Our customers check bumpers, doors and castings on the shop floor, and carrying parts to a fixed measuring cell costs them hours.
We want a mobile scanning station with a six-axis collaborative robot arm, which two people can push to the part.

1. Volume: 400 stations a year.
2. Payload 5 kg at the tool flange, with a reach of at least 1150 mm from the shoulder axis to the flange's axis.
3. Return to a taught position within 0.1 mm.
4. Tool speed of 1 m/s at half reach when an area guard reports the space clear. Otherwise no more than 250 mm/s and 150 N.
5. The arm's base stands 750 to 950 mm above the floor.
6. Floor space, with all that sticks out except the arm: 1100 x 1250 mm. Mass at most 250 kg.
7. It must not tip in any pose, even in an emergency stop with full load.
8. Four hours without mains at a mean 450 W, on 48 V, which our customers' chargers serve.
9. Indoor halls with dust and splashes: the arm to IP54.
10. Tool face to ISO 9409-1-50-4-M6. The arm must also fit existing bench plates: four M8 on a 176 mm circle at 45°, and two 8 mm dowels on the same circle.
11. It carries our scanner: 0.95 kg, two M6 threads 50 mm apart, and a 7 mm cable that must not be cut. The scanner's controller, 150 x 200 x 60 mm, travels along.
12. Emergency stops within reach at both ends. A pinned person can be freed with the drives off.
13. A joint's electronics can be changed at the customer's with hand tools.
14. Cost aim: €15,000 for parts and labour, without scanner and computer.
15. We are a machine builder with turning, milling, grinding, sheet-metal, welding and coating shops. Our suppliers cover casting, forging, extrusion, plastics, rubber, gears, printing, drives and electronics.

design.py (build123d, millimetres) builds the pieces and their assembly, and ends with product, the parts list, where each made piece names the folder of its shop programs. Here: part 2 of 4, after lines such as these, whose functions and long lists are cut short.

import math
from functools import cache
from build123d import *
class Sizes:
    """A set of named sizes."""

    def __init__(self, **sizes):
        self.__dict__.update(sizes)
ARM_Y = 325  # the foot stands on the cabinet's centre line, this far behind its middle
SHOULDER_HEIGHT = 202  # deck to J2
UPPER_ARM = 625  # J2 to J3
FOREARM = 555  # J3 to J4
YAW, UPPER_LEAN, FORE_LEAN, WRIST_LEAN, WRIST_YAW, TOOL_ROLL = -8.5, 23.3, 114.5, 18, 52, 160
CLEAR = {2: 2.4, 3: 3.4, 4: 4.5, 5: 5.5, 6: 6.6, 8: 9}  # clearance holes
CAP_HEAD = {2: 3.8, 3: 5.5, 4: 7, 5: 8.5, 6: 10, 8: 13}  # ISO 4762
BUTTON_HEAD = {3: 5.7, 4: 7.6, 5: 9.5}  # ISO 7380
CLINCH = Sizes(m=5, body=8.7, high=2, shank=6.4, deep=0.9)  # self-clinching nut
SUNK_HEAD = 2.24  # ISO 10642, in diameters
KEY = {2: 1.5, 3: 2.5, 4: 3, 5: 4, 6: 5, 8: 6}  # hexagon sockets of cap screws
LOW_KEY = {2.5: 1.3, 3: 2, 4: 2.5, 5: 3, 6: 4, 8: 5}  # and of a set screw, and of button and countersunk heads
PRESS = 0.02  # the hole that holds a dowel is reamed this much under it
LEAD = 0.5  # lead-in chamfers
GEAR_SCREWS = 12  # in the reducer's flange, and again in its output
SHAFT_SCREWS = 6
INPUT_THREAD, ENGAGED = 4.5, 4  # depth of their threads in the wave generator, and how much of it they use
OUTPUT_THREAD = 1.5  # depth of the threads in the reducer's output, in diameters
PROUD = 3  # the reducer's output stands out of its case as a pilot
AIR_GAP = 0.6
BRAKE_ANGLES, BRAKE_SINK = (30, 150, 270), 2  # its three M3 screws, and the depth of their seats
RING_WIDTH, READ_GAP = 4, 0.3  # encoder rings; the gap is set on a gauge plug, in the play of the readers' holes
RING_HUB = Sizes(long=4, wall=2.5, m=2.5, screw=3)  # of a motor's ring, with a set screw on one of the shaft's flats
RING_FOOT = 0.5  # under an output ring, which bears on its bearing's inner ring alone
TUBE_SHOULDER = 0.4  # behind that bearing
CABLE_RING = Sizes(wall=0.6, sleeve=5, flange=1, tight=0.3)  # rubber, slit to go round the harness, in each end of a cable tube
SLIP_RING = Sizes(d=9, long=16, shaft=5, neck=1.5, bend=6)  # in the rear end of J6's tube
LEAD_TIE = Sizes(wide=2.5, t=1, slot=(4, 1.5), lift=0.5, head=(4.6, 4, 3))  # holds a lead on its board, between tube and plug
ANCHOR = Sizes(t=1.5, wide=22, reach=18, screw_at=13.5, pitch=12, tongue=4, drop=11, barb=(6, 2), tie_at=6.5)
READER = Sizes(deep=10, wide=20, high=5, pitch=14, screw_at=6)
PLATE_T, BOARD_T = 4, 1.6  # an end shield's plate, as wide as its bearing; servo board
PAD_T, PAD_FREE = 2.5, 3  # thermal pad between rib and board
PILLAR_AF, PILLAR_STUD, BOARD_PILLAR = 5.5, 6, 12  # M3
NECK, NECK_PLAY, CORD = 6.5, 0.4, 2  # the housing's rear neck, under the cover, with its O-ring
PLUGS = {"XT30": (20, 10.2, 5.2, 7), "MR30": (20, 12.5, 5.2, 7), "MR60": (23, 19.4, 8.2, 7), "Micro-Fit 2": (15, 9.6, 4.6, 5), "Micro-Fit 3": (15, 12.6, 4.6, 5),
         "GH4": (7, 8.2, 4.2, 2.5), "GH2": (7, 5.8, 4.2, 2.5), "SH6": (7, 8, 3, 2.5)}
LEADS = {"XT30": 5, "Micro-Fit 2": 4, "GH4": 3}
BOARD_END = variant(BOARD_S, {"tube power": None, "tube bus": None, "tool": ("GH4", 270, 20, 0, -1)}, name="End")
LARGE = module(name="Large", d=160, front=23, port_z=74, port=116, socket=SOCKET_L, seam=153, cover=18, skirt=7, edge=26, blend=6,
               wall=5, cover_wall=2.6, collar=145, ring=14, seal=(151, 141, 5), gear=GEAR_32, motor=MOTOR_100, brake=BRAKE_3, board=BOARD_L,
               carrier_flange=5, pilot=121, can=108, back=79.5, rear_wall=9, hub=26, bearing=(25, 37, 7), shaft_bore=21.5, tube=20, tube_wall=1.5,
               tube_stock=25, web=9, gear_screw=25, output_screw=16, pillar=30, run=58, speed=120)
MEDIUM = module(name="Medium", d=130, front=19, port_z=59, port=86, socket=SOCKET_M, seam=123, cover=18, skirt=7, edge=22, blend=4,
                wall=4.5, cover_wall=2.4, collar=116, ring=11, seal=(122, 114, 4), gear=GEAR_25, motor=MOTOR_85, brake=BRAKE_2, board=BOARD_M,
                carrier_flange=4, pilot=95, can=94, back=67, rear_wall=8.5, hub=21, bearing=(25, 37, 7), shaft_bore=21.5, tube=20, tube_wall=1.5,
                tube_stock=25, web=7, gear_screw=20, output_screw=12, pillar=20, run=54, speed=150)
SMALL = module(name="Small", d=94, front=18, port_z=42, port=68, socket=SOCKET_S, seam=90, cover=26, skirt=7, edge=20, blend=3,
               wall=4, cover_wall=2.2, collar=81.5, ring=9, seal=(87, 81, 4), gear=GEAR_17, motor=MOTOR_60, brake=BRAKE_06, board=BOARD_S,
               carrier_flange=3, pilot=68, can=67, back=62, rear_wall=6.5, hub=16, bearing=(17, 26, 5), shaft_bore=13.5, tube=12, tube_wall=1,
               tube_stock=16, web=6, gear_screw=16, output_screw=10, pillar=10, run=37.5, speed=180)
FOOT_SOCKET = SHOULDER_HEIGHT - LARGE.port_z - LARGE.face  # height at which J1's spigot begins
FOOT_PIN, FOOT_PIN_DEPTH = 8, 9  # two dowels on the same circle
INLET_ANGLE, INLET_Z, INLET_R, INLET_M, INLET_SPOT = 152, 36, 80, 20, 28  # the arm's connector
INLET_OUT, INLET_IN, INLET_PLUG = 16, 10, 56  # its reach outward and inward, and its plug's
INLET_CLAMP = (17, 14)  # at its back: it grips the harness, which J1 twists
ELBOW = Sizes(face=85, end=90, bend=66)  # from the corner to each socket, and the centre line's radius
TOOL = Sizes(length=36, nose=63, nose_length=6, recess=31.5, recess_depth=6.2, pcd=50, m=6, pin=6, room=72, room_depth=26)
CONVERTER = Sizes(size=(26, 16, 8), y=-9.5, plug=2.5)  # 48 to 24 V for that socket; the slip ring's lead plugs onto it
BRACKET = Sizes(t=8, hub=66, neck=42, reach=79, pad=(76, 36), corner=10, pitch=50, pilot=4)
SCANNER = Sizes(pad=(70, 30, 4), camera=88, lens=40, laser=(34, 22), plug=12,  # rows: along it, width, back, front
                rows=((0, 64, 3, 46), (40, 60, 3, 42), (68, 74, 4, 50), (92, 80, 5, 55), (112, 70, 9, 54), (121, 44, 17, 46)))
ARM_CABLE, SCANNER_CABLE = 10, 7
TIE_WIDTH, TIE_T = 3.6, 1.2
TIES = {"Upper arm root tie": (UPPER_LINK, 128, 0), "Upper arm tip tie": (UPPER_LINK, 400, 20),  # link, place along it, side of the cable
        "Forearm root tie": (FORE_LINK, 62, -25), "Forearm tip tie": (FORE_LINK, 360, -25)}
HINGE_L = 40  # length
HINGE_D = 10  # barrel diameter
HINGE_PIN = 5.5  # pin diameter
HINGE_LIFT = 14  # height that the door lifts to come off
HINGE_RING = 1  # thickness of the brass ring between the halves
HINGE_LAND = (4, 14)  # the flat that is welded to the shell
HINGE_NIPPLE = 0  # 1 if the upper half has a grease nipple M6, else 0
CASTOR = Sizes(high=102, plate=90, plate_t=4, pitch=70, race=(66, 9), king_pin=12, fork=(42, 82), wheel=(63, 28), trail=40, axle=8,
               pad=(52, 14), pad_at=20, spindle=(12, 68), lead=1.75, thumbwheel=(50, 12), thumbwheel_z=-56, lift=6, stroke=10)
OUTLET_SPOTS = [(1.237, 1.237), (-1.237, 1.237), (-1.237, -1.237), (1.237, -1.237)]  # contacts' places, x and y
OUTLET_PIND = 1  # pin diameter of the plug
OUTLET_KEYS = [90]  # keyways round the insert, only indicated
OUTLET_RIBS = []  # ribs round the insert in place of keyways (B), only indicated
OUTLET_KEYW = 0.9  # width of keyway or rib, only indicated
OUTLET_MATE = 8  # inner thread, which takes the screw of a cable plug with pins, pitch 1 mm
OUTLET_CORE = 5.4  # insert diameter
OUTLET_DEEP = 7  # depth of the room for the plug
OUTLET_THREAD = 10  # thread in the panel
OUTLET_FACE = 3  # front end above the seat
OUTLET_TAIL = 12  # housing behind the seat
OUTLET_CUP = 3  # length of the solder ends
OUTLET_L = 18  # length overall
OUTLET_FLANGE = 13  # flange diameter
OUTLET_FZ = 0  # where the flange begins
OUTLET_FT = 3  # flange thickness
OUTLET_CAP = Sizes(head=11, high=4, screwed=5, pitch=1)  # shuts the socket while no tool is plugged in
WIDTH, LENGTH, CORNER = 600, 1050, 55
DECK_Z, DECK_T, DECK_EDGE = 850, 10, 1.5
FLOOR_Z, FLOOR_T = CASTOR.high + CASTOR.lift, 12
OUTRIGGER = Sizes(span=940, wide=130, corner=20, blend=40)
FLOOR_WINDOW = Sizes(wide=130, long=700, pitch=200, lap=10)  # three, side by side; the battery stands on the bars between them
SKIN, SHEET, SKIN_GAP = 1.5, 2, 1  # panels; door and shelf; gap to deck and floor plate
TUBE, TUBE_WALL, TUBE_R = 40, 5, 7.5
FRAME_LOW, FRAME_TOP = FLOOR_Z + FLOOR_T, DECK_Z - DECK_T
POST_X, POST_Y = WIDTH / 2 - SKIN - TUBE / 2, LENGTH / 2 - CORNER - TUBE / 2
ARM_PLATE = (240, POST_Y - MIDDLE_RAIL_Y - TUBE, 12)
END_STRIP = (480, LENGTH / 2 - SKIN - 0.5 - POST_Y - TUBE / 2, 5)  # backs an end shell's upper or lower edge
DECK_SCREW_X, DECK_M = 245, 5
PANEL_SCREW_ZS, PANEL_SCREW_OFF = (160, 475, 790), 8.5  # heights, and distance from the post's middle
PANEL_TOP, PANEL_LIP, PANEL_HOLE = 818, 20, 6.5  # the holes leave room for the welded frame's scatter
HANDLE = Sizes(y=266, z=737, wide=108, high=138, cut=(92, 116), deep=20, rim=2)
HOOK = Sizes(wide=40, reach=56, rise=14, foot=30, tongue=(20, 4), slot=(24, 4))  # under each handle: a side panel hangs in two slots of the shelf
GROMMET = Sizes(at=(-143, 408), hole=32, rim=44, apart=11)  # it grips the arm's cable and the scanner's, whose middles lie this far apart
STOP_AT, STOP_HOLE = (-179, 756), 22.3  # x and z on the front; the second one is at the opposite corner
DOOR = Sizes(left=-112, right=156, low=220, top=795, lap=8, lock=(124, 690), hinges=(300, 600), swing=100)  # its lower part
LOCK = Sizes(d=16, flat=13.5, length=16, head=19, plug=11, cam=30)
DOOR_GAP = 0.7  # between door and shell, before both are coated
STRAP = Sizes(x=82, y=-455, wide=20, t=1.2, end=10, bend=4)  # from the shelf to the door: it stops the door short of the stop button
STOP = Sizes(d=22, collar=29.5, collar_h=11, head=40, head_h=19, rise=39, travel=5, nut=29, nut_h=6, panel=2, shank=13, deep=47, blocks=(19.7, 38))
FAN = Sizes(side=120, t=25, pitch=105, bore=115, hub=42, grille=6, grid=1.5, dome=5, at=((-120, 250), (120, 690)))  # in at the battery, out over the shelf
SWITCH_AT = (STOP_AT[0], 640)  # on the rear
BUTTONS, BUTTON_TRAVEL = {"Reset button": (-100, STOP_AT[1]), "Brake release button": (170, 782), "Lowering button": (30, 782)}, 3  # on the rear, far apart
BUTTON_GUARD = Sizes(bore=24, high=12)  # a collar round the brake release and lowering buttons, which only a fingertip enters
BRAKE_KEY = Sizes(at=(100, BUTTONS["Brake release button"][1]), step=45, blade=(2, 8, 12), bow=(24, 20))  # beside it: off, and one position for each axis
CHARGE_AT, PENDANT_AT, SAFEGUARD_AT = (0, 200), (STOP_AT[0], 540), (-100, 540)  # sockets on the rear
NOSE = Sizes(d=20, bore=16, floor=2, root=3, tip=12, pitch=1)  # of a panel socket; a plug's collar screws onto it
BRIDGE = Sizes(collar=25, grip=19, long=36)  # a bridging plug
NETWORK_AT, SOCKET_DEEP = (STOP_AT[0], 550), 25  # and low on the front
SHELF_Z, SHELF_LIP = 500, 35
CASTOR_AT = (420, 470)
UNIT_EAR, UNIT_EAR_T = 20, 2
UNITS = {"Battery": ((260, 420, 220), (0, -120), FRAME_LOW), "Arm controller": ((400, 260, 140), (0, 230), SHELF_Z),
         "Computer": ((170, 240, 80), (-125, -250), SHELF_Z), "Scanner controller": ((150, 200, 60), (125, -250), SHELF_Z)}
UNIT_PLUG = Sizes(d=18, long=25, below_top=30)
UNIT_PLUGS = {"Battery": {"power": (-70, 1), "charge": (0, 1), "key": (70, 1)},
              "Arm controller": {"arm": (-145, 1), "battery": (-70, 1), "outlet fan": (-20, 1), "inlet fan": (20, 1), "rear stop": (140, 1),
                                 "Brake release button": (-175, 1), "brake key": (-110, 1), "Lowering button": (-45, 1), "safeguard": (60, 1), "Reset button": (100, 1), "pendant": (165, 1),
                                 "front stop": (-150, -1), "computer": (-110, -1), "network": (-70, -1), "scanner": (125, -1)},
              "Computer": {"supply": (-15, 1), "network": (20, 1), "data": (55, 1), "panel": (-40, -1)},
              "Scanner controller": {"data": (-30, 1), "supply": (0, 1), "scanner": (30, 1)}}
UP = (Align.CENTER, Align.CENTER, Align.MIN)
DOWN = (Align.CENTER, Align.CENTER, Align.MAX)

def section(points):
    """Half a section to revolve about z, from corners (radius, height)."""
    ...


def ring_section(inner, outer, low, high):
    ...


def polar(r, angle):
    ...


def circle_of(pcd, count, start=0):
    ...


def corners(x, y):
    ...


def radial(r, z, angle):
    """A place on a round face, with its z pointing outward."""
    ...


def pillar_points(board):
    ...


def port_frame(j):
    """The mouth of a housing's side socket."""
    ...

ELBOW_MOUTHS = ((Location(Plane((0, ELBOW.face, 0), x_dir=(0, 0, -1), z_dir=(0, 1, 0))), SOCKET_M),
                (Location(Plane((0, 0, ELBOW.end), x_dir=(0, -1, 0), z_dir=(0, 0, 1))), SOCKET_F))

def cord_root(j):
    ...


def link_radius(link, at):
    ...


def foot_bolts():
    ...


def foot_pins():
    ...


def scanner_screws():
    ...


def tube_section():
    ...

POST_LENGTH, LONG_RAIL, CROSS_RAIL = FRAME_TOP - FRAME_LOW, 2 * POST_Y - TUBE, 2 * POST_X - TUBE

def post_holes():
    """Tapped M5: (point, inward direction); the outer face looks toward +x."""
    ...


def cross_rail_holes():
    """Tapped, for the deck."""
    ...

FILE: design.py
def make_tube(length, holes=(), m=0):
    with BuildPart() as tube:
        extrude(tube_section(), length)
        for at, along in holes:
            with Locations(Plane(at, z_dir=along).location):
                Cylinder(m / 2, TUBE_WALL, align=UP, mode=Mode.SUBTRACT)
    return tube.part


def make_post():
    return make_tube(POST_LENGTH, post_holes(), 5)


def make_long_rail():
    return make_tube(LONG_RAIL)


def make_cross_rail():
    return make_tube(CROSS_RAIL, cross_rail_holes(), DECK_M)


def make_middle_rail():
    return make_tube(CROSS_RAIL)


def unit_screws(name):
    (wide, long, _), (x, y), _ = UNITS[name]
    return [(x + dx, y + dy) for dx, dy in corners(wide / 2 - 20, long / 2 + UNIT_EAR / 2)]


def castor_screws():
    return [(x + dx, y + dy) for x, y in corners(*CASTOR_AT) for dx, dy in corners(CASTOR.pitch / 2, CASTOR.pitch / 2)]


def floor_threads():
    return {8: castor_screws(), 5: unit_screws("Battery")}


def plan_outline():
    with BuildSketch() as plan:
        RectangleRounded(WIDTH, LENGTH, CORNER)
    return plan.sketch


def make_floor_plate():
    with BuildPart() as plate:
        with BuildSketch() as plan:
            Rectangle(WIDTH, LENGTH)
            with GridLocations(0, LENGTH - OUTRIGGER.wide, 1, 2):
                RectangleRounded(OUTRIGGER.span, OUTRIGGER.wide, OUTRIGGER.corner)
            fillet([v for v in plan.vertices() if abs(v.X) < WIDTH / 2 + 1 and abs(v.Y) < LENGTH / 2 - 1], OUTRIGGER.blend)
            with GridLocations(FLOOR_WINDOW.pitch, 0, 3, 1):
                RectangleRounded(FLOOR_WINDOW.wide, FLOOR_WINDOW.long, OUTRIGGER.corner, mode=Mode.SUBTRACT)
        extrude(amount=FLOOR_T)
        for m, points in floor_threads().items():
            with Locations(*points):
                Cylinder(m / 2, FLOOR_T, align=UP, mode=Mode.SUBTRACT)
    return plate.part


def make_floor_sheet():
    """Closes the floor plate's windows from below; its top lies on z = 0."""
    w = FLOOR_WINDOW
    with BuildPart() as sheet:
        Box(2 * w.pitch + w.wide + 2 * w.lap, w.long + 2 * w.lap, SKIN, align=DOWN)
    return sheet.part


def make_arm_plate():
    with BuildPart() as plate:
        Box(*ARM_PLATE, align=UP)
        with Locations(*foot_bolts()):
            Cylinder(4, ARM_PLATE[2], align=UP, mode=Mode.SUBTRACT)
    return plate.part


def make_end_strip():
    with BuildPart() as strip:
        with BuildSketch():
            RectangleRounded(*END_STRIP[:2], END_STRIP[2])
        extrude(amount=END_STRIP[2])
    return strip.part


def under_foot(points):
    return [(x, y + ARM_Y) for x, y in points]


def make_deck():
    with BuildPart() as deck:
        extrude(plan_outline(), DECK_T)
        chamfer(deck.edges().group_by(Axis.Z)[-1], DECK_EDGE)
        with Locations(*[(x, y, DECK_T) for x, y in corners(DECK_SCREW_X, POST_Y)]):
            CounterSinkHole(CLEAR[DECK_M] / 2, SUNK_HEAD * DECK_M / 2, counter_sink_angle=90)
        for d, points in ((CLEAR[8], under_foot(foot_bolts())), (FOOT_PIN - PRESS, under_foot(foot_pins())), (GROMMET.hole, [GROMMET.at])):
            with Locations(*points):
                Cylinder(d / 2, DECK_T, align=UP, mode=Mode.SUBTRACT)
    return deck.part


SKIN_LOW, SKIN_TOP = FRAME_LOW + SKIN_GAP, FRAME_TOP - SKIN_GAP
SHELL_LEG = LENGTH / 2 - POST_Y - 0.5  # from an end face to the seam over the post


def front_cutouts():
    """Openings in the front shell, in x and z."""
    with BuildSketch() as cutouts:
        with Locations(((DOOR.left + DOOR.right) / 2, (DOOR.low + DOOR.top) / 2)):
            RectangleRounded(DOOR.right - DOOR.left - 2 * DOOR.lap, DOOR.top - DOOR.low - 2 * DOOR.lap, 4)
        with Locations(STOP_AT, NETWORK_AT):
            Circle(STOP_HOLE / 2)
    return cutouts.sketch


def fan_screws():
    return [(x + dx, z + dz) for x, z in FAN.at for dx, dz in corners(FAN.pitch / 2, FAN.pitch / 2)]


def rear_cutouts():
    """Openings in the rear shell, as seen from behind"""
    with BuildSketch() as cutouts:
        with Locations(STOP_AT, SWITCH_AT, CHARGE_AT, PENDANT_AT, SAFEGUARD_AT, BRAKE_KEY.at, *BUTTONS.values()):
            Circle(STOP_HOLE / 2)
        with Locations(*FAN.at):
            Circle(FAN.bore / 2)
        with Locations(*fan_screws()):
            Circle(CLEAR[4] / 2)
    return cutouts.sketch


def make_shell(cutouts):
    """An end of the cabinet, rolled round both corners; its face lies on y = 0 and its legs point to +y."""
    with BuildPart() as shell:
        with BuildSketch(Plane.XY.offset(SKIN_LOW)):
            with Locations((0, LENGTH / 2)):
                RectangleRounded(WIDTH, LENGTH, CORNER)
                RectangleRounded(WIDTH - 2 * SKIN, LENGTH - 2 * SKIN, CORNER - SKIN, mode=Mode.SUBTRACT)
            Rectangle(2 * WIDTH, 2 * SHELL_LEG, mode=Mode.INTERSECT)
        extrude(amount=SKIN_TOP - SKIN_LOW)
        extrude(Plane.XZ * cutouts, SKIN, dir=(0, 1, 0), mode=Mode.SUBTRACT)
        with BuildSketch(Plane.YZ):
            with Locations(*[(LENGTH / 2 - POST_Y - PANEL_SCREW_OFF, z) for z in PANEL_SCREW_ZS]):
                Circle(PANEL_HOLE / 2)
        extrude(amount=WIDTH, both=True, mode=Mode.SUBTRACT)
    return shell.part


def make_front_shell():
    return make_shell(front_cutouts())


def make_rear_shell():
    return make_shell(rear_cutouts())


PANEL_HALF, PANEL_LIP_HALF = POST_Y - 0.5, POST_Y - TUBE
PANEL_FOLD = SKIN_LOW + 2 * SKIN  # where the bottom fold begins


def side_cutouts():
    """Handles and screw holes of a side panel, along it and upward."""
    with BuildSketch() as cutouts:
        with Locations((-HANDLE.y, HANDLE.z), (HANDLE.y, HANDLE.z)):
            RectangleRounded(*HANDLE.cut, 3)
        with Locations(*[(side * (POST_Y - PANEL_SCREW_OFF), z) for side in (-1, 1) for z in PANEL_SCREW_ZS]):
            Circle(PANEL_HOLE / 2)
    return cutouts.sketch


def make_side_panel():
    """Its face lies on y = 0; a lip at the bottom, between the posts, points to +y"""
    with BuildPart() as panel:
        with BuildSketch(Plane.XZ):
            with Locations((0, PANEL_FOLD)):
                Rectangle(2 * PANEL_HALF, PANEL_TOP - PANEL_FOLD, align=(Align.CENTER, Align.MIN))
            add(side_cutouts(), mode=Mode.SUBTRACT)
        extrude(amount=-SKIN)
        with BuildSketch(Plane.YZ):
            with Locations((PANEL_LIP, SKIN_LOW + PANEL_LIP)):
                RectangleRounded(2 * PANEL_LIP, 2 * PANEL_LIP, 2 * SKIN)
                RectangleRounded(2 * PANEL_LIP - 2 * SKIN, 2 * PANEL_LIP - 2 * SKIN, SKIN, mode=Mode.SUBTRACT)
            Rectangle(PANEL_LIP, PANEL_FOLD, align=(Align.MIN, Align.MIN), mode=Mode.INTERSECT)
        extrude(amount=PANEL_LIP_HALF, both=True)
    return panel.part


def make_panel_hook():
    """A channel: one leg lies on the panel's back at y = 0; the other stands on the shelf at z = 0, with its tongue in a slot"""
    with BuildPart() as hook:
        with BuildSketch(Plane.YZ):
            with Locations((HOOK.reach / 2, HOOK.rise - HOOK.foot)):
                RectangleRounded(HOOK.reach, 2 * HOOK.foot, 2 * SHEET)
                RectangleRounded(HOOK.reach - 2 * SHEET, 2 * HOOK.foot - 2 * SHEET, SHEET, mode=Mode.SUBTRACT)
                Rectangle(HOOK.reach, HOOK.foot, align=(Align.CENTER, Align.MIN), mode=Mode.INTERSECT)
        extrude(amount=HOOK.wide / 2, both=True)
        with Locations((0, HOOK.reach - SHEET / 2)):
            Box(HOOK.wide, SHEET, HOOK.foot, align=DOWN, mode=Mode.SUBTRACT)
            Box(HOOK.tongue[0], SHEET, HOOK.tongue[1], align=DOWN)
    return hook.part


def door_outline():
    with BuildSketch() as door:
        with Locations(((DOOR.left + DOOR.right) / 2, (DOOR.low + DOOR.top) / 2)):
            RectangleRounded(DOOR.right - DOOR.left, DOOR.top - DOOR.low, 4)
        with BuildSketch(mode=Mode.PRIVATE) as keyhole:  # two flats keep the lock from turning
            with Locations(DOOR.lock):
                Circle(LOCK.d / 2 + 0.1)
                Rectangle(LOCK.head, LOCK.flat + 0.2, mode=Mode.INTERSECT)
        add(keyhole.sketch, mode=Mode.SUBTRACT)
        with Locations((STRAP.x, SHELF_Z)):
            Circle(CLEAR[5] / 2, mode=Mode.SUBTRACT)
    return door.sketch


def make_door():
    with BuildPart() as door:
        extrude(door_outline(), SHEET)
    return door.part


SHELF_HALF = (CROSS_RAIL / 2, POST_Y + TUBE / 2)


def shelf_nuts():
    return [point for name, (_, _, z) in UNITS.items() if z == SHELF_Z for point in unit_screws(name)] + [(STRAP.x, STRAP.y)]


def shelf_cutouts():
    """Holes for the clinch nuts, and slots for the side panels' hooks."""
    with BuildSketch() as cutouts:
        with Locations(*shelf_nuts()):
            Circle(CLINCH.shank / 2)
        with Locations(*corners(WIDTH / 2 - SKIN - HOOK.reach + SHEET / 2, HANDLE.y)):
            Rectangle(*HOOK.slot, rotation=90)
    return cutouts.sketch


def make_shelf():
    """A channel whose top lies on z = 0"""
    with BuildPart() as shelf:
        with BuildSketch(Plane.XZ):
            with Locations((0, -SHELF_LIP)):
                RectangleRounded(2 * SHELF_HALF[0], 2 * SHELF_LIP, 2 * SHEET)
                RectangleRounded(2 * SHELF_HALF[0] - 2 * SHEET, 2 * SHELF_LIP - 2 * SHEET, SHEET, mode=Mode.SUBTRACT)
            Rectangle(WIDTH, 2 * SHELF_LIP, mode=Mode.INTERSECT)
        extrude(amount=SHELF_HALF[1], both=True)
        extrude(shelf_cutouts(), -SHEET, mode=Mode.SUBTRACT)
    return shelf.part


# ================================================================ standard parts
def hexagon(af, z=0):
    with BuildSketch(Plane.XY.offset(z)) as sketch:
        RegularPolygon(af / 2, 6, major_radius=False)
    return sketch.sketch


def make_screw(head, length, m, key):
    """A socket screw from its head's outline; the shank points to -z."""
    top = head[-1][1]
    with BuildPart() as screw:
        revolve(section([(0, -length), (0.4 * m, -length), (m / 2, 0.11 * m - length), *head, (0, top)]), Axis.Z)
        extrude(hexagon(key, top), -0.4 * m, mode=Mode.SUBTRACT)
    return screw.part


def make_cap_screw(m, length):
    r = CAP_HEAD[m] / 2
    return make_screw([(m / 2, 0), (r, 0), (r, 0.9 * m), (r - 0.08 * m, m)], length, m, KEY[m])


def make_button_screw(m, length):
    r = BUTTON_HEAD[m] / 2
    return make_screw([(m / 2, 0), (r, 0), (r, 0.08 * m), (0.9 * r, 0.22 * m), (0.68 * r, 0.42 * m), (0.42 * r, 0.55 * m)], length, m, LOW_KEY[m])


def make_sunk_screw(m, length):
    r = SUNK_HEAD * m / 2
    return make_screw([(m / 2, m / 2 - r), (r, 0)], length, m, LOW_KEY[m])


def make_set_screw(m, length):
    return make_screw([(m / 2, 0)], length, m, LOW_KEY[m])


def make_dowel(d, length):
    with BuildPart() as dowel:
        Cylinder(d / 2, length, align=UP)
        chamfer(dowel.edges().filter_by(GeomType.CIRCLE), d / 10)
    return dowel.part


def make_nut(m, af, high):
    with BuildPart() as nut:
        extrude(hexagon(af), high)
        Hole(m / 2)
    return nut.part


def make_lock_nut(m, af, flats, high):
    with BuildPart() as nut:
        extrude(hexagon(af), flats)
        Cylinder(0.46 * af, high, align=UP)
        Hole(m / 2)
    return nut.part


def make_clinch_nut():
    with BuildPart() as nut:
        Cylinder(CLINCH.body / 2, CLINCH.high, align=UP)
        Cylinder(CLINCH.shank / 2, CLINCH.deep, align=DOWN)
        Hole(CLINCH.m / 2)
    return nut.part


def make_pillar(length):
    with BuildPart() as pillar:
        extrude(hexagon(PILLAR_AF).rotate(Axis.Z, 30), length)
        revolve(section([(0, 0), (1.175, 0), (1.175, -0.75), (1.5, -0.75), (1.5, 0.3 - PILLAR_STUD), (1.2, -PILLAR_STUD), (0, -PILLAR_STUD)]), Axis.Z)
        with Locations((0, 0, length)):
            Cylinder(1.5, PILLAR_STUD, align=DOWN, mode=Mode.SUBTRACT)
    return pillar.part


def make_ring(inner, outer, high):
    with BuildPart() as ring:
        revolve(ring_section(inner, outer, 0, high), Axis.Z)
    return ring.part


# ================================================================ bought parts of a joint
def make_reducer_case(g):
    r, front = (g.body - 0.02) / 2, PROUD - g.out
    with BuildPart() as case:
        revolve(section([(g.out_d / 2 + 0.45, front), (r - 0.8, front), (r, front + 0.8), (r, -g.flange), (g.od / 2, -g.flange), (g.od / 2, 0), (r, 0),
                         (r, g.depth - 0.8), (r - 0.8, g.depth), (g.in_d / 2 + 0.45, g.depth), (g.in_d / 2 + 0.45, g.depth - 3.4),
                         (g.shaft / 2 + 0.45, g.depth - 3.4), (g.shaft / 2 + 0.45, -2), (g.out_d / 2 + 0.45, -2)]), Axis.Z)
        with Locations(*circle_of(g.pcd, GEAR_SCREWS)):
            Cylinder(CLEAR[g.m] / 2, g.flange, align=DOWN, mode=Mode.SUBTRACT)
    return case.part


def make_reducer_output(j):
    g = j.gear
    with BuildPart() as output:
        revolve(section([(g.shaft / 2 + 0.45, -g.out), (g.out_d / 2 - LEAD, -g.out), (g.out_d / 2, LEAD - g.out), (g.out_d / 2, -2.1), (g.shaft / 2 + 0.45, -2.1)]), Axis.Z)
        with Locations(*[(x, y, -g.out) for x, y in circle_of(g.out_pcd, GEAR_SCREWS)]):
            Cylinder(g.m / 2, OUTPUT_THREAD * g.m, align=UP, mode=Mode.SUBTRACT)
    return output.part


def make_wave_generator(g):
    with BuildPart() as shaft:
        revolve(section([(g.bore / 2, -g.out - 1), (g.shaft / 2, -g.out - 1), (g.shaft / 2, g.depth - 3), (g.in_d / 2, g.depth - 3),
                         (g.in_d / 2, g.input), (g.bore / 2, g.input)]), Axis.Z)
        with Locations(*[(x, y, g.input) for x, y in circle_of(g.in_pcd, SHAFT_SCREWS)]):
            Cylinder(g.in_m / 2, INPUT_THREAD, align=DOWN, mode=Mode.SUBTRACT)
    return shaft.part


def make_stator(m):
    with BuildPart() as stack:
        with BuildSketch():
            Circle(m.od / 2)
            Circle(m.gap_d / 2, mode=Mode.SUBTRACT)
            with PolarLocations(m.gap_d / 2, m.slots):
                Rectangle(2.4, 1.2, mode=Mode.SUBTRACT)
        extrude(amount=m.stack)
    return stack.part


def make_windings(m):
    """The coils' ends, at both faces of the stack."""
    inner, outer, edge = m.gap_d / 2 + 1.3, m.od / 2 - m.rim, 0.25 * m.ends
    with BuildPart() as windings:
        for face, way in ((0, -1), (m.stack, 1)):
            tip = face + way * m.ends
            revolve(section([(inner, face), (outer, face), (outer, tip - way * edge), (outer - edge, tip), (inner + edge, tip), (inner, tip - way * edge)]), Axis.Z)
    return windings.part


def make_rotor(m):
    """The magnets stand 2 out of the stack at each end."""
    outer = m.gap_d / 2 - AIR_GAP
    with BuildPart() as rotor:
        with BuildSketch():
            Circle(outer)
            Circle(m.bore / 2, mode=Mode.SUBTRACT)
            with PolarLocations(outer, m.poles):
                Rectangle(outer - m.bore / 2, 0.5, mode=Mode.SUBTRACT)
        extrude(amount=m.stack + 4)
    return rotor.part


def make_inner_ring(bore, od, wide):
    return make_ring(bore, bore + 0.32 * (od - bore), wide)


def make_outer_ring(bore, od, wide):
    return make_ring(bore + 0.32 * (od - bore) + 0.1, od, wide)


def brake_screws(b):
    return [polar(b.pcd / 2, a) for a in BRAKE_ANGLES]


def make_brake_body(j):
    b, hub, disc = j.brake, j.tail / 2 + 2.8, j.brake.pcd / 2 - 3
    with BuildPart() as body:
        revolve(section([(hub, 0), (b.od / 2, 0), (b.od / 2, b.length), (hub, b.length), (hub, 4.6), (disc, 4.6), (disc, 2.4), (hub, 2.4)]), Axis.Z)
        with Locations(*[(x, y, b.length) for x, y in brake_screws(b)]):
            CounterBoreHole(CLEAR[3] / 2, 2.9, BRAKE_SINK)
    return body.part


def make_brake_disc(j):
    with BuildPart() as disc:
        revolve(section([(0, 1.2), (j.tail / 2 + 2.5, 1.2), (j.tail / 2 + 2.5, 2.5), (j.brake.pcd / 2 - 3.5, 2.5), (j.brake.pcd / 2 - 3.5, 4.5),
                         (j.tail / 2 + 2.5, 4.5), (j.tail / 2 + 2.5, j.brake.length - 2), (0, j.brake.length - 2)]), Axis.Z)
        with BuildSketch():
            Circle(j.tail / 2 + 0.03)
            Rectangle(j.tail + 1, j.flats + 0.06, mode=Mode.INTERSECT)
        extrude(amount=j.brake.length, mode=Mode.SUBTRACT)
    return disc.part


def make_motor_ring(j):
    hub = j.ring_bore + 2 * RING_HUB.wall
    with BuildPart() as ring:
        revolve(ring_section(j.ring_bore, hub, 0, RING_HUB.long), Axis.Z)
        revolve(ring_section(j.ring_bore, j.board.ring, RING_HUB.long, RING_HUB.long + RING_WIDTH), Axis.Z)
        with Locations(radial(hub / 2, RING_HUB.long / 2, 90)):
            Cylinder(RING_HUB.m / 2, RING_HUB.screw, align=DOWN, mode=Mode.SUBTRACT)
    return ring.part


def make_output_ring(j):
    with BuildPart() as ring:
        revolve(ring_section(j.tube, j.tube + 4 * TUBE_SHOULDER, 0, RING_FOOT), Axis.Z)
        revolve(ring_section(j.tube, j.board.ring, RING_FOOT, RING_FOOT + RING_WIDTH), Axis.Z)
    return ring.part


def make_thermal_pad(s):
    with BuildPart() as pad:
        Box(*s.rib, PAD_T, align=UP)
    return pad.part


def lead_height(j, d):
    """Of the middle of a lead that is tied to the board."""
    return j.board_z + BOARD_T + LEAD_TIE.lift + d / 2


def make_slip_ring_case():
    """It turns with the cable tube; z = 0 is the tube's end."""
    with BuildPart() as case:
        Cylinder(SLIP_RING.d / 2, SLIP_RING.long, align=DOWN)
        chamfer(case.edges().sort_by(Axis.Z)[0], LEAD)
        Cylinder(SLIP_RING.shaft / 2 + 0.05, SLIP_RING.long - 2, align=DOWN, mode=Mode.SUBTRACT)
    return case.part


def make_slip_ring_shaft():
    """Its lead leaves through a stiff elbow, which is tied to the board and keeps it from turning."""
    d = LEADS["GH4"]
    high = lead_height(SMALL, d) - SMALL.tube_to
    with BuildPart() as shaft:
        with BuildLine(Plane.XZ):
            FilletPolyline((0, 0), (0, high), (BOARD_END.tie_r + LEAD_TIE.wide, high), radius=SLIP_RING.bend)
        with BuildSketch():
            Circle(d / 2)
        sweep()
        with Locations((0, 0, SLIP_RING.neck)):
            Cylinder(SLIP_RING.shaft / 2, SLIP_RING.neck + SLIP_RING.long - 2.05, align=DOWN)
    return shaft.part


def make_lead_tie(d):
    """Drawn tight round a lead along x and the web between two slots of the board, whose top is z = 0."""
    middle = LEAD_TIE.lift + d / 2
    with BuildPart() as tie:
        with BuildSketch(Plane.YZ):
            with Locations((0, middle)):
                for grow, mode in ((LEAD_TIE.t, Mode.ADD), (0, Mode.SUBTRACT)):
                    Circle(d / 2 + grow, mode=mode)
                    Rectangle(d + 2 * grow, middle + BOARD_T + grow, align=(Align.CENTER, Align.MAX), mode=mode)
        extrude(amount=LEAD_TIE.wide / 2, both=True)
        with Locations((0, 0, middle + (d + LEAD_TIE.t) / 2)):
            Box(*LEAD_TIE.head, align=UP)
    return tie.part


def make_port_tie(d):
    """Drawn tight round a lead along z and the anchor's tongue, whose face is x = 0."""
    with BuildPart() as tie:
        with BuildSketch():
            for grow, mode in ((LEAD_TIE.t, Mode.ADD), (0, Mode.SUBTRACT)):
                side = [(-ANCHOR.t - grow, ANCHOR.tongue / 2 + grow), (0, ANCHOR.tongue / 2 + grow), (d / 2, d / 2 + grow)]
                Polygon(*side[::-1], *[(x, -y) for x, y in side], align=None, mode=mode)
                with Locations((d / 2, 0)):
                    Circle(d / 2 + grow, mode=mode)
        extrude(amount=LEAD_TIE.wide / 2, both=True)
        with Locations(radial(d + LEAD_TIE.t / 2, 0, 0)):
            Box(*LEAD_TIE.head, align=UP)
    return tie.part


def make_reader(hole):
    """Its sensing face lies on y = 0."""
    with BuildPart() as reader:
        Box(READER.wide, READER.deep, READER.high, align=(Align.CENTER, Align.MIN, Align.MIN))
        with Locations(*[(side * READER.pitch / 2, READER.screw_at) for side in (-1, 1)]):
            Hole(hole / 2)
    return reader.part


def make_lip_seal(j):
    """Drawn as it sits; free, it is 0.3 over its seat and its lip 1 under the flange"""
    outer, inner, wide = j.seal[0] / 2, j.seal[1] / 2, j.seal[2]
    with BuildPart() as seal:
        revolve(section([(outer, 0), (outer, wide), (outer - 1, wide), (outer - 1, 1.2), (inner + 1.2, 1.2), (inner + 0.9, wide - 0.6),
                         (inner, wide - 0.6), (inner, wide - 1.4), (inner + 0.5, 0)]), Axis.Z)
    return seal.part


def make_cable_ring(j):
    """Its flange lies on the tube's end, at z = 0."""
    c, bore = CABLE_RING, j.tube / 2 - j.tube_wall
    inner, outer = bore - c.wall, bore + c.tight / 2
    with BuildPart() as ring:
        revolve(section([(inner, -c.sleeve), (bore - 0.2, -c.sleeve), (outer, 1 - c.sleeve), (outer, 0), (j.tube / 2, 0), (j.tube / 2, c.flange),
                         (inner + c.flange, c.flange), (inner + 0.3 * c.flange, 0.7 * c.flange), (inner, 0)]), Axis.Z)
    return ring.part


def make_o_ring(j):
    with BuildPart() as ring:
        Torus((cord_root(j) + CORD) / 2, CORD / 2)
    return ring.part


def make_connector(kind):
    """A keyed plug in its socket; the plug's back lies on x = 0 and the socket toward -x."""
    long, wide, high, out = PLUGS[kind]
    with BuildPart() as pair:
        with Locations((-out, 0, 0)):
            Box(long - out, wide, high, align=(Align.MAX, Align.CENTER, Align.MIN))
            with Locations((0, 0, 0.4)):
                Box(out, wide - 1, high - 0.4, align=(Align.MIN, Align.CENTER, Align.MIN))
        chamfer(pair.edges().filter_by(Axis.X).group_by(Axis.Z)[-1].group_by(Axis.Y)[0], 0.4)
    return pair.part


# ================================================================ connectors, scanner and ties
def make_foot_socket():
    with BuildPart() as socket:
        revolve(section([(0, -INLET_IN), (INLET_M / 2, -INLET_IN), (INLET_M / 2, 0), (12.5, 0), (12.5, 4), (9, 4), (9, INLET_OUT), (0, INLET_OUT)]), Axis.Z)
        with Locations((0, 0, -INLET_IN)):
            Cylinder(INLET_CLAMP[0] / 2, INLET_CLAMP[1], align=DOWN)
    return socket.part


def make_foot_plug():
    with BuildPart() as plug:
        revolve(section([(9, 6), (11.5, 6), (11.5, 22), (10, 23), (10, 42), (6.5, INLET_PLUG), (0, INLET_PLUG), (0, INLET_OUT), (9, INLET_OUT)]), Axis.Z)
    return plug.part


def make_outlet_shell():
    with BuildPart() as shell:
        with Locations((0, 0, -OUTLET_TAIL)):
            Cylinder(OUTLET_THREAD / 2, OUTLET_TAIL + OUTLET_FACE, align=(Align.CENTER, Align.CENTER, Align.MIN))
        with Locations((0, 0, OUTLET_FZ)):
            Cylinder(OUTLET_FLANGE / 2, OUTLET_FT, align=(Align.CENTER, Align.CENTER, Align.MIN))
        chamfer(shell.faces().sort_by(Axis.Z)[-1].edges(), 0.4)
        Cylinder(OUTLET_MATE / 2, 3 * OUTLET_L, mode=Mode.SUBTRACT)
    return shell.part


def make_outlet_insert():
    with BuildPart() as insert:
        with Locations((0, 0, -OUTLET_TAIL)):
            Cylinder(OUTLET_MATE / 2 - 0.03, OUTLET_TAIL + OUTLET_FACE - OUTLET_DEEP, align=(Align.CENTER, Align.CENTER, Align.MIN))
            Cylinder(OUTLET_CORE / 2, OUTLET_TAIL + OUTLET_FACE - 0.5, align=(Align.CENTER, Align.CENTER, Align.MIN))
        for turn in OUTLET_KEYS:  # keyways of the coding
            with Locations(Location((0, 0, OUTLET_FACE), (0, 0, turn)) * Location((OUTLET_CORE / 2, 0, 0))):
                Box(0.7, OUTLET_KEYW, 2 * OUTLET_DEEP, mode=Mode.SUBTRACT)
        for turn in OUTLET_RIBS:  # coding B has a rib instead, so that no A plug enters
            with Locations(Location((0, 0, OUTLET_FACE - 0.5 - OUTLET_DEEP / 2), (0, 0, turn)) * Location((OUTLET_CORE / 2, 0, 0))):
                Box(1.2, OUTLET_KEYW, OUTLET_DEEP)
        with Locations(*OUTLET_SPOTS):
            Cylinder(OUTLET_PIND / 2 + 0.23, 3 * OUTLET_L, mode=Mode.SUBTRACT)
    return insert.part


def make_outlet_contacts():
    with BuildPart() as contacts:
        with BuildSketch(Plane.XY.offset(-OUTLET_TAIL - OUTLET_CUP)):
            with Locations(*OUTLET_SPOTS):
                Circle(OUTLET_PIND / 2 + 0.2)
        extrude(amount=OUTLET_L - 0.8)
        for z, depth in ((OUTLET_FACE - 0.8, -OUTLET_DEEP), (-OUTLET_TAIL - OUTLET_CUP, OUTLET_CUP - 0.8)):  # for the plug's pins, and for the solder
            with BuildSketch(Plane.XY.offset(z)):
                with Locations(*OUTLET_SPOTS):
                    Circle(OUTLET_PIND / 2 + 0.02)
            extrude(amount=depth, mode=Mode.SUBTRACT)
    return contacts.part


def make_outlet_cap():
    with BuildPart() as cap:
        with Locations((0, 0, OUTLET_FACE)):
            Cylinder(OUTLET_CAP.head / 2, OUTLET_CAP.high, align=UP)
            chamfer(cap.edges().sort_by(Axis.Z)[-1], LEAD)
            Cylinder(OUTLET_MATE / 2, OUTLET_CAP.screwed, align=DOWN)
            Cylinder(OUTLET_CORE / 2 + 0.2, OUTLET_CAP.screwed, align=DOWN, mode=Mode.SUBTRACT)
    return cap.part


def make_tool_converter():
    with BuildPart() as potted:
        Box(*CONVERTER.size, align=UP)
        fillet(potted.edges().filter_by(Axis.Z), 1.5)
        add(Pos(0, CONVERTER.plug, CONVERTER.size[2]) * Rot(0, 0, 90) * make_connector("GH4"))
    return potted.part


def scanner_windows():
    """Two cameras and the lasers between them: outline, and the height of the pane's back."""
    with BuildSketch() as cameras:
        with Locations((0, -SCANNER.camera), (0, SCANNER.camera)):
            Circle(SCANNER.lens / 2)
    with BuildSketch() as lasers:
        RectangleRounded(*SCANNER.laser, 5)
    return (cameras.sketch, 48), (lasers.sketch, 41)


def scanner_plug_frame():
    along, _, back, front = SCANNER.rows[-1]
    return Location(Plane((0, -along, (back + front) / 2), z_dir=(0, -1, 0)))


def make_scanner():
    """Its pad lies on z = 0 and it looks along +z."""
    rows = [(-along, *rest) for along, *rest in SCANNER.rows[:0:-1]] + list(SCANNER.rows)
    with BuildPart() as scanner:
        for along, wide, back, front in rows:
            with BuildSketch(Plane.XZ.offset(-along)):
                with Locations((0, (back + front) / 2)):
                    RectangleRounded(wide, front - back, 12)
        loft()
        Box(SCANNER.pad[1], SCANNER.pad[0], SCANNER.pad[2] + 4, align=UP)
        for outline, z in scanner_windows():
            extrude(Pos(0, 0, z) * outline, 15, mode=Mode.SUBTRACT)
        with Locations(*[(x - BRACKET.reach, y) for x, y in scanner_screws()]):
            Cylinder(TOOL.m / 2, 10, align=UP, mode=Mode.SUBTRACT)
        with Locations(scanner_plug_frame()):
            Cone(SCANNER.plug / 2 + 1, SCANNER.plug / 2 - 1.5, 2 * SCANNER.plug, align=UP)
    return scanner.part


def make_scanner_windows():
    with BuildPart() as panes:
        for outline, z in scanner_windows():
            extrude(Pos(0, 0, z) * outline, 2)
    return panes.part


def tie_radius(name):
    link, at, _ = TIES[name]
    return round(max(link_radius(link, at + side * TIE_WIDTH / 2) for side in (-1, 1)), 2)

def make_tie(name):
    """Drawn tight round a link and the cable, which lies toward +x."""
    r, cable = tie_radius(name), SCANNER_CABLE / 2 + 0.2
    with BuildPart() as tie:
        with BuildSketch():
            for grow, mode in ((TIE_T, Mode.ADD), (0, Mode.SUBTRACT)):
                lean = math.degrees(math.acos((r - cable) / (r + cable)))
                on_link, on_cable = Vector(*polar(r + grow, lean)), Vector(r + cable, 0) + Vector(*polar(cable + grow, lean))
                with BuildLine():
                    ThreePointArc(on_link, (-r - grow, 0), (on_link.X, -on_link.Y))
                    ThreePointArc(on_cable, (r + 2 * cable + grow, 0), (on_cable.X, -on_cable.Y))
                    Line(on_link, on_cable)
                    Line((on_link.X, -on_link.Y), (on_cable.X, -on_cable.Y))
                make_face(mode=mode)
        extrude(amount=TIE_WIDTH / 2, both=True)
        with Locations(Rot(0, 0, -40) * Pos(r + 0.6, 0, 0)):
            Box(4, 6.4, TIE_WIDTH + 2.6, align=(Align.MIN, Align.CENTER, Align.CENTER))
    return tie.part


# ================================================================ bought parts of the cabinet
def grommet_holes():
    """For the arm's cable and the scanner's."""
    return [polar(side * GROMMET.apart / 2, INLET_ANGLE - 90) for side in (-1, 1)]


def make_grommet():
    """Its two halves close round the cables; they are drawn as one"""
    hole, rim = GROMMET.hole / 2, GROMMET.rim / 2
    with BuildPart() as grommet:
        revolve(section([(0, 2.5), (rim - 2, 2.5), (rim, 1), (rim, 0), (hole, 0), (hole, -DECK_T), (hole + 0.8, -DECK_T), (hole - 1, -DECK_T - 3), (0, -DECK_T - 3)]), Axis.Z)
        for at, d in zip(grommet_holes(), (ARM_CABLE, SCANNER_CABLE)):
            with Locations(at):
                Hole(d / 2)
    return grommet.part


def make_handle():
    """A dished pull; two barbs catch behind the panel."""
    wide, high = HANDLE.cut[0] - 0.2, HANDLE.cut[1] - 0.2
    with BuildPart() as handle:
        with BuildSketch():
            RectangleRounded(HANDLE.wide, HANDLE.high, 5)
        extrude(amount=HANDLE.rim)
        chamfer(handle.edges().group_by(Axis.Z)[-1], 1)
        with BuildSketch():
            RectangleRounded(wide, high, 3)
        extrude(amount=-HANDLE.deep)
        with BuildSketch(Plane.XY.offset(1.5 - HANDLE.deep)):
            RectangleRounded(wide - 3, high - 3, 2)
        extrude(amount=HANDLE.deep + HANDLE.rim, mode=Mode.SUBTRACT)
        with BuildSketch(Plane.XZ):
            Polygon((wide / 2, -SKIN), (wide / 2, -SKIN - 5), (wide / 2 + 0.6, -SKIN), align=None)
            mirror(about=Plane.YZ)
        extrude(amount=12, both=True)
    return handle.part


def make_button_body():
    """Collar and threaded shank of a 22 mm panel control."""
    r, stem = STOP.collar / 2, 0.41 * STOP.d + 0.15
    with BuildPart() as body:
        revolve(section([(0, -STOP.shank), (STOP.d / 2, -STOP.shank), (STOP.d / 2, 0), (r, 0), (r, STOP.collar_h - 1), (r - 1, STOP.collar_h),
                         (stem, STOP.collar_h), (stem, STOP.collar_h - STOP.travel - 0.8), (0, STOP.collar_h - STOP.travel - 0.8)]), Axis.Z)
        with Locations((0, 0, -STOP.shank)):  # keyway for the contact block
            Box(3, STOP.d - 6, 2, align=UP, mode=Mode.SUBTRACT)
    return body.part


def make_guarded_body():
    with BuildPart() as body:
        add(make_button_body())
        revolve(ring_section(BUTTON_GUARD.bore, STOP.collar, STOP.collar_h - 1, STOP.collar_h + BUTTON_GUARD.high), Axis.Z)
    return body.part


def make_stop_head():
    with BuildPart() as head:
        with Locations((0, 0, STOP.rise)):
            Cylinder(STOP.head / 2, STOP.head_h, align=DOWN)
        fillet(head.edges().group_by(Axis.Z)[-1], STOP.head_h / 2)
        fillet(head.edges().group_by(Axis.Z)[0], 1.5)
        with Locations((0, 0, STOP.collar_h - 0.8)):
            Cylinder(0.41 * STOP.d, STOP.head_h, align=UP)
    return head.part


def make_button_cap():
    with BuildPart() as cap:
        with Locations((0, 0, STOP.collar_h)):
            Cylinder(0.41 * STOP.d, STOP.travel + 0.8 - BUTTON_TRAVEL, align=DOWN)
    return cap.part


def make_switch_knob():
    with BuildPart() as knob:
        with Locations((0, 0, STOP.collar_h - STOP.travel - 0.7)):
            Cylinder(0.41 * STOP.d, STOP.travel + 2, align=UP)
        with BuildSketch(Plane.XY.offset(STOP.collar_h + 0.3)):
            SlotOverall(STOP.collar, 7, rotation=90)
        extrude(amount=14)
    return knob.part


def make_switch_key():
    """The lock's barrel with its key in."""
    (thick, _, long), (wide, high) = BRAKE_KEY.blade, BRAKE_KEY.bow
    with BuildPart() as key:
        with Locations((0, 0, STOP.collar_h)):
            Cylinder(0.41 * STOP.d, STOP.travel + 0.7, align=DOWN)
            Box(*BRAKE_KEY.blade, align=UP)
        with BuildSketch(Plane.YZ):
            with Locations((0, STOP.collar_h + long + high / 2 - 2)):
                RectangleRounded(wide, high, 7)
                with Locations((0, high / 4)):
                    Circle(2.5, mode=Mode.SUBTRACT)
        extrude(amount=thick / 2, both=True)
    return key.part


def make_button_nut():
    with BuildPart() as nut:
        with Locations((0, 0, -STOP.panel - STOP.nut_h / 2)):
            Cylinder(STOP.nut / 2, STOP.nut_h)
            with PolarLocations(STOP.nut / 2, 12):
                Cylinder(1.4, STOP.nut_h, mode=Mode.SUBTRACT)
            Cylinder(STOP.d / 2, STOP.nut_h, mode=Mode.SUBTRACT)
    return nut.part


def make_contact_block():
    with BuildPart() as contacts:
        with Locations((0, 0, -STOP.shank)):
            Box(STOP.collar, STOP.collar, 6, align=DOWN)
            Box(3, STOP.d - 6, 2, align=UP)
            Box(*STOP.blocks, STOP.deep - STOP.shank, align=DOWN)
    return contacts.part


def make_panel_socket():
    with BuildPart() as socket:
        revolve(section([(0, -SOCKET_DEEP), (STOP.d / 2, -SOCKET_DEEP), (STOP.d / 2, 0), (STOP.collar / 2, 0), (STOP.collar / 2, NOSE.root),
                         (NOSE.d / 2, NOSE.root), (NOSE.d / 2, NOSE.tip), (NOSE.bore / 2, NOSE.tip), (NOSE.bore / 2, NOSE.floor), (0, NOSE.floor)]), Axis.Z)
    return socket.part


def make_bridging_plug():
    """As it sits on its socket, whose panel is z = 0."""
    pins, collar, grip, mouth = NOSE.bore / 2 - 0.2, BRIDGE.collar / 2, BRIDGE.grip / 2, NOSE.root + 2
    with BuildPart() as plug:
        revolve(section([(0, NOSE.root), (pins, NOSE.root), (pins, NOSE.tip), (NOSE.d / 2, NOSE.tip), (NOSE.d / 2, mouth), (collar, mouth), (collar, NOSE.tip + 6),
                         (grip, NOSE.tip + 8), (grip, BRIDGE.long - 2), (grip - 2, BRIDGE.long), (0, BRIDGE.long)]), Axis.Z)
    return plug.part


HINGE_AXIS = (DOOR.left - math.sqrt((HINGE_D / 2) ** 2 - (HINGE_D / 2 - DOOR_GAP - SHEET) ** 2), -LENGTH / 2 - HINGE_D / 2)  # the barrel lies against shell and door
DOOR_BACK = -LENGTH / 2 - DOOR_GAP
STRAP_LENGTH = round((Vector(HINGE_AXIS) + (Vector(STRAP.x, DOOR_BACK) - Vector(HINGE_AXIS)).rotate(Axis.Z, -DOOR.swing) - Vector(STRAP.x, STRAP.y)).length)


def hinge_helper(side):
    """Half a barrel with its rounded end; side -1 is the lower half."""
    long = (HINGE_L - HINGE_RING) / 2
    with BuildPart() as half:
        with Locations(Location((0, side * (HINGE_L - long) / 2, HINGE_D / 2), (90, 0, 0))):
            Cylinder(HINGE_D / 2, long)
        fillet(half.edges().filter_by(GeomType.CIRCLE).sort_by(lambda e: side * e.center().Y)[-1], HINGE_D * 0.36)
    return half.part


def make_hinge_lower_half():
    with BuildPart() as half:
        add(hinge_helper(-1))
        with Locations(Location((0, (HINGE_LIFT - HINGE_RING) / 2, HINGE_D / 2), (90, 0, 0))):
            Cylinder(HINGE_PIN / 2, HINGE_LIFT + HINGE_RING)
        chamfer(half.edges().filter_by(GeomType.CIRCLE).sort_by(Axis.Y)[-1], HINGE_PIN * 0.15)
        with Locations((0, -HINGE_RING - HINGE_LAND[1] / 2, 0)):
            Box(*HINGE_LAND, HINGE_D / 4, align=UP)
    return half.part


def make_hinge_upper_half():
    with BuildPart() as half:
        add(hinge_helper(1))
        with Locations(Location((0, HINGE_LIFT / 2, HINGE_D / 2), (90, 0, 0))):
            Cylinder(HINGE_PIN / 2 + 0.1, HINGE_LIFT + 2, mode=Mode.SUBTRACT)
        if HINGE_NIPPLE:
            with Locations((0, HINGE_L / 4, HINGE_D - 0.5)):
                Cylinder(3.8, 3.5, align=(Align.CENTER, Align.CENTER, Align.MIN))
                Cylinder(2.2, 8, align=(Align.CENTER, Align.CENTER, Align.MIN))
                with Locations((0, 0, 7)):
                    Cylinder(3.2, 2.5, align=(Align.CENTER, Align.CENTER, Align.MIN))
                Cylinder(1, 20, mode=Mode.SUBTRACT)  # the grease's way to the pin
    return half.part


def make_hinge_ring():
    with BuildPart() as ring:
        with Locations(Location((0, 0, HINGE_D / 2), (90, 0, 0))):
            Cylinder(HINGE_D / 2, HINGE_RING - 0.04)
            Cylinder(HINGE_PIN / 2 + 0.1, HINGE_RING, mode=Mode.SUBTRACT)
    return ring.part


def make_door_strap():
    """As it hangs behind the shut door: along the shelf's top at z = 0, down in a loop, and up the door's back."""
    edge, door, level = -SHELF_HALF[1] - STRAP.bend, DOOR_BACK + STRAP.t / 2, STRAP.t / 2
    loop = (edge - door) / 2
    drop = (STRAP_LENGTH - (STRAP.y - edge) + (2 - math.pi / 2) * STRAP.bend - math.pi * loop) / 2
    with BuildPart() as strap:
        with BuildSketch(Plane.YZ):
            with BuildLine():
                FilletPolyline((STRAP.y + STRAP.end, level), (edge, level), (edge, -drop), radius=STRAP.bend)
                ThreePointArc((edge, -drop), (edge - loop, -drop - loop), (door, -drop))
                Line((door, -drop), (door, STRAP.end))
            trace(line_width=STRAP.t)
        extrude(amount=STRAP.wide / 2, both=True)
        with Locations((0, STRAP.y, level), Pos(0, door, 0) * Rot(90, 0, 0)):
            Cylinder(CLEAR[5] / 2, 2 * STRAP.t, mode=Mode.SUBTRACT)
    return strap.part


def make_lock_barrel():
    with BuildPart() as barrel:
        Cylinder(LOCK.d / 2, LOCK.length, align=DOWN)
        Box(LOCK.d, LOCK.flat, 2 * LOCK.length, mode=Mode.INTERSECT)
        Cone(LOCK.head / 2, LOCK.head / 2 - 1, 2, align=UP)
        Hole(LOCK.plug / 2 + 0.05)
    return barrel.part


def make_lock_plug():
    with BuildPart() as plug:
        with Locations((0, 0, 2)):
            Cylinder(LOCK.plug / 2, LOCK.length + 2.1, align=DOWN)
            Box(2.3, 6.8, LOCK.length - 2, align=DOWN, mode=Mode.SUBTRACT)
    return plug.part


def make_lock_cam():
    """Cranked forward, so that its tip bears behind the shell."""
    root, tip = -LOCK.length - 0.1, -SHEET - DOOR_GAP - SKIN
    with BuildPart() as cam:
        with BuildSketch(Plane.XZ):
            Polygon((-6.5, root), (-6.5, root - 2), (15, root - 2), (15, tip - 2), (LOCK.cam, tip - 2), (LOCK.cam, tip), (13, tip), (13, root), align=None)
        extrude(amount=6.5, both=True)
        extrude(hexagon(7, root - 5), 3)
    return cam.part


def make_fan_frame():
    with BuildPart() as frame:
        with BuildSketch():
            RectangleRounded(FAN.side, FAN.side, 6)
            Circle(FAN.bore / 2, mode=Mode.SUBTRACT)
            with Locations(*corners(FAN.pitch / 2, FAN.pitch / 2)):
                Circle(CLEAR[4] / 2, mode=Mode.SUBTRACT)
        extrude(amount=FAN.t)
        with BuildSketch():
            Circle(FAN.hub / 2)
            Rectangle(FAN.bore + 2, 4)
            Rectangle(4, FAN.bore + 2)
        extrude(amount=3.4)
        Cylinder(4, FAN.t - 5, align=UP)
    return frame.part


def make_fan_rotor():
    with BuildPart() as rotor:
        revolve(section([(4.05, 3.5), (FAN.hub / 2, 3.5), (FAN.hub / 2, FAN.t - 1), (0, FAN.t - 1), (0, FAN.t - 4.9), (4.05, FAN.t - 4.9)]), Axis.Z)
        with Locations(*[Rot(0, 0, 360 * k / 7) * Pos(FAN.hub / 2 - 4, 0, FAN.t / 2 + 1) * Rot(38, 0, 0) for k in range(7)]):
            Box(FAN.bore / 2 - FAN.hub / 2 + 1, 26, 1.5, align=(Align.MIN, Align.CENTER, Align.CENTER))
    return rotor.part


def make_fan_guard():
    with BuildPart() as guard:
        with BuildSketch():
            RectangleRounded(FAN.side + 4, FAN.side + 4, 6)
            with Locations(*corners(FAN.pitch / 2, FAN.pitch / 2)):
                Circle(CLEAR[4] / 2, mode=Mode.SUBTRACT)
            for k in range(-6, 7):
                with Locations((0, 8 * k)):
                    Rectangle(2 * math.sqrt((FAN.bore / 2) ** 2 - (8 * abs(k) + 2.5) ** 2), 5, mode=Mode.SUBTRACT)
        extrude(amount=FAN.grille)
    return guard.part


def make_fan_grid():
    """Wire rings on a cranked cross, toward the inside of the cabinet."""
    rim, eye = FAN.bore // 2 + 2, FAN.pitch / math.sqrt(2)
    with BuildPart() as grid:
        with BuildSketch(Plane.XY.offset(FAN.dome)):
            for r in range(rim, 2, -7):
                Circle(r + FAN.grid / 2)
                Circle(r - FAN.grid / 2, mode=Mode.SUBTRACT)
        extrude(amount=FAN.grid)
        under = [(0, FAN.dome), (rim + 1, FAN.dome), (rim + 1 + FAN.dome, 0), (eye, 0)]
        for angle in range(45, 360, 90):
            extrude(section(under + [(r, z + FAN.grid) for r, z in under[::-1]]).rotate(Axis.Z, angle), FAN.grid, both=True)
        with Locations(*corners(FAN.pitch / 2, FAN.pitch / 2)):
            Cylinder(4.5, FAN.grid, align=UP)
            Cylinder(CLEAR[4] / 2, FAN.grid, align=UP, mode=Mode.SUBTRACT)
    return grid.part


def make_castor_plate():
    """Its top lies on z = 0; under it are the upper ball race and the king pin."""
    c = CASTOR
    with BuildPart() as plate:
        with BuildSketch():
            RectangleRounded(c.plate, c.plate, 8)
            with GridLocations(c.pitch, c.pitch, 2, 2):
                Circle(CLEAR[8] / 2, mode=Mode.SUBTRACT)
        extrude(amount=-c.plate_t)
        with Locations((0, 0, -c.plate_t)):
            Cylinder(c.race[0] / 2, c.race[1] / 2 - 0.1, align=DOWN)
            Cylinder(c.king_pin / 2, 2 * c.race[1], align=DOWN)
    return plate.part


def castor_axle():
    return Pos(-CASTOR.trail, 0, CASTOR.wheel[0] / 2 - CASTOR.high) * Rot(90, 0, 0)


def make_castor_fork():
    """A die casting: the wheel runs in its tail, and its nose guides the pad's spindle."""
    c, (wide, deep) = CASTOR, CASTOR.fork
    top, tail, nose = -c.plate_t - c.race[1], -c.trail - 2 * c.axle, c.pad_at + wide / 2
    with BuildPart() as fork:
        with BuildSketch(Plane.XZ):
            Polygon((nose, top), (-c.race[0] / 2, top), (tail, c.thumbwheel_z), (tail, -deep), (nose, -deep), align=None)
        extrude(amount=wide / 2, both=True)
        fillet(fork.edges().filter_by(Axis.Z).group_by(Axis.X)[-1], wide / 2 - 1)
        with Locations((0, 0, top)):  # lower ball race
            Cylinder(c.race[0] / 2, c.race[1] / 2, align=UP)
            Cylinder(c.king_pin / 2 + 0.1, 2 * c.race[1] + 1, mode=Mode.SUBTRACT)
        with Locations((c.pad_at, 0, c.thumbwheel_z)):
            Box(c.thumbwheel[0] + 1, wide, c.thumbwheel[1] + 0.2, mode=Mode.SUBTRACT)
        with Locations((c.pad_at, 0, -deep)):
            Cylinder(c.spindle[0] / 2 + 0.1, deep + top - c.race[1], align=UP, mode=Mode.SUBTRACT)
        with Locations(castor_axle()):
            Box(c.wheel[0] + 2, c.wheel[0] + 6, c.wheel[1] + 2, mode=Mode.SUBTRACT)
            Cylinder(c.axle / 2, wide + c.axle)
    return fork.part


def make_castor_wheel():
    d, wide = CASTOR.wheel
    with BuildPart() as wheel:
        with Locations(castor_axle()):
            Cylinder(d / 2, wide)
        fillet(wheel.edges().filter_by(GeomType.CIRCLE), 4)
        with Locations(castor_axle()):
            Cylinder(CASTOR.axle, wide + 1.6)
            Cylinder(CASTOR.axle / 2 + 0.1, 2 * wide, mode=Mode.SUBTRACT)
    return wheel.part


def make_castor_thumbwheel():
    d, high = CASTOR.thumbwheel
    with BuildPart() as thumbwheel:
        with BuildSketch(Plane((CASTOR.pad_at, 0, CASTOR.thumbwheel_z))):
            Circle(d / 2)
            with PolarLocations(d / 2 + 1, 10):
                Circle(4, mode=Mode.SUBTRACT)
            Circle(CASTOR.spindle[0] / 2 + 0.05, mode=Mode.SUBTRACT)
        extrude(amount=high / 2, both=True)
    return thumbwheel.part


def make_castor_pad():
    """Wound down: a rubber pad in a steel cup, on its spindle."""
    with BuildPart() as pad:
        with Locations((CASTOR.pad_at, 0, -FLOOR_Z)):
            Cylinder(CASTOR.pad[0] / 2, CASTOR.pad[1], align=UP)
            chamfer(pad.edges().sort_by(Axis.Z)[-1], 4)
            Cylinder(CASTOR.spindle[0] / 2, CASTOR.spindle[1], align=UP)
    return pad.part


def make_unit(name):
    """A closed case with an ear at each end, and its plugs."""
    (wide, long, high), (x, y), _ = UNITS[name]
    with BuildPart() as unit:
        Box(wide, long, high, align=UP)
        fillet(unit.edges().filter_by(Axis.Y).group_by(Axis.Z)[-1], 5)
        Box(wide, long + 2 * UNIT_EAR, UNIT_EAR_T, align=UP)
        with Locations(*[(sx - x, sy - y) for sx, sy in unit_screws(name)]):
            Cylinder(CLEAR[5] / 2, UNIT_EAR_T, align=UP, mode=Mode.SUBTRACT)
        with Locations(*[Pos(at, end * long / 2, high - UNIT_PLUG.below_top) * Rot(-90 * end, 0, 0) for at, end in UNIT_PLUGS[name].values()]):
            Cylinder(UNIT_PLUG.d / 2, UNIT_PLUG.long, align=UP)
    return unit.part


# ================================================================ where the links stand
BASE = Pos(0, ARM_Y, DECK_Z)
SHOULDER_OFFSET = LARGE.port + LARGE.face + LARGE.port_z
ELBOW_OFFSET = MEDIUM.port_z + MEDIUM.face + ELBOW.face
WRIST_OFFSET = SMALL.port_z + SMALL.face + SMALL.port
TURRET = BASE * Rot(0, 0, YAW)
UPPER = TURRET * Pos(0, SHOULDER_OFFSET, SHOULDER_HEIGHT) * Rot(0, UPPER_LEAN, 0)
FORE = UPPER * Pos(0, -ELBOW_OFFSET, UPPER_ARM) * Rot(0, FORE_LEAN - UPPER_LEAN, 0)
WRIST_1 = FORE * Pos(0, WRIST_OFFSET, FOREARM) * Rot(0, WRIST_LEAN - FORE_LEAN, 0)
WRIST_2 = WRIST_1 * Pos(0, 0, WRIST_OFFSET) * Rot(0, 0, WRIST_YAW)


def joint(name, j, link, crossing, output, port, case, driven, board=None):
    """A module in its link, where its two axes cross; its housing belongs to the body case, its output to the body driven."""
    at = link * Location(Plane(crossing, x_dir=port, z_dir=-Vector(output))) * Pos(0, 0, -j.port_z)
    return Sizes(name=name, j=j, board=board or j.board, at=at, port=at * port_frame(j), case=case, driven=driven, rotor=f"{name} rotor")


J1 = joint("J1", LARGE, TURRET, (0, 0, SHOULDER_HEIGHT), (0, 0, -1), (0, 1, 0), "shoulder", "cabinet")
J2 = joint("J2", LARGE, UPPER, (0, 0, 0), (0, -1, 0), (0, 0, 1), "upper arm", "shoulder")
J3 = joint("J3", MEDIUM, UPPER, (0, 0, UPPER_ARM), (0, -1, 0), (0, 0, -1), "upper arm", "forearm")
J4 = joint("J4", SMALL, FORE, (0, 0, FOREARM), (0, 1, 0), (0, 0, -1), "forearm", "wrist 1")
J5 = joint("J5", SMALL, WRIST_1, (0, 0, 0), (0, 0, 1), (0, -1, 0), "wrist 1", "wrist 2")
J6 = joint("J6", SMALL, WRIST_2, (0, 0, 0), (1, 0, 0), (0, 0, -1), "wrist 2", "flange", BOARD_END)
JOINTS = (J1, J2, J3, J4, J5, J6)
ELBOW_IN, ELBOW_OUT = (FORE * mouth for mouth, _ in ELBOW_MOUTHS)
TOOL_AT = J6.at * Pos(0, 0, -SMALL.face) * Rot(0, 0, TOOL_ROLL)
BRACKET_AT = TOOL_AT * Pos(0, 0, -TOOL.length) * Rot(180, 0, 0)
SCANNER_AT = BRACKET_AT * Pos(BRACKET.reach, 0, BRACKET.t)
for each, mouth in zip(JOINTS, (BASE * Pos(0, 0, FOOT_SOCKET), J1.port, ELBOW_IN, J5.port, J6.port, TOOL_AT)):
    each.out = mouth * Pos(0, 0, each.j.face)
FLIP = Rot(180, 0, 0)
FRONT, REAR = (Rot(0, 0, turn) * Pos(0, -LENGTH / 2, 0) for turn in (0, 180))
SIDES = [Rot(0, 0, turn) * Pos(0, -WIDTH / 2, 0) for turn in (-90, 90)]


def point(frame, *at):
    return tuple(round(v, 4) for v in (frame * Pos(*at or (0, 0, 0))).position)


def heading(frame, way=(0, 0, 1)):
    return tuple(round(v, 6) for v in (frame * Pos(*way)).position - frame.position)


def on_panel(panel, x, z, out=0):
    """A place on a panel's face, with its z pointing out of the cabinet."""
    return panel * Pos(x, -out, z) * Rot(90, 0, 0)


def spread(frame, points, z=0, turn=Location()):
    return [frame * Pos(x, y, z) * turn for x, y in points]


# ================================================================ copies, joins and order of assembly
PLACES, BODIES, JOINS, AXES, COUPLES, DRIVES = {}, {"cabinet": []}, [], [], [], []


def put(piece, body, *places):
    """Lists copies of a piece on a body, and gives their names."""
    known = PLACES.setdefault(piece, [])
    names = [f"{piece}-{len(known) + k + 1}" for k in range(len(places))]
    known += places
    BODIES.setdefault(body, []).extend(names)
    return names


def fixed(copies, to, how):
    JOINS.extend([copy, to[0], how] for copy in copies)
    return copies


def step(copies, frame=Location(), way=(0, 0, 1), travel=60):
    return {"put": copies, "from": heading(frame, way), "travel": travel}


def group(name, first, *steps):
    return {"group": name, "steps": [{"put": first}, *steps]}


def hinge(name, on, moves, frame, **more):
    AXES.append({"name": name, "type": "hinge", "on": on, "moves": moves, "at": point(frame), "axis": heading(frame), **more})


def pillars(t, long, z):
    return step(put(f"Pillar {long}, thread lock", t.case, *spread(t.at, pillar_points(t.board), z)), t.at, travel=90)
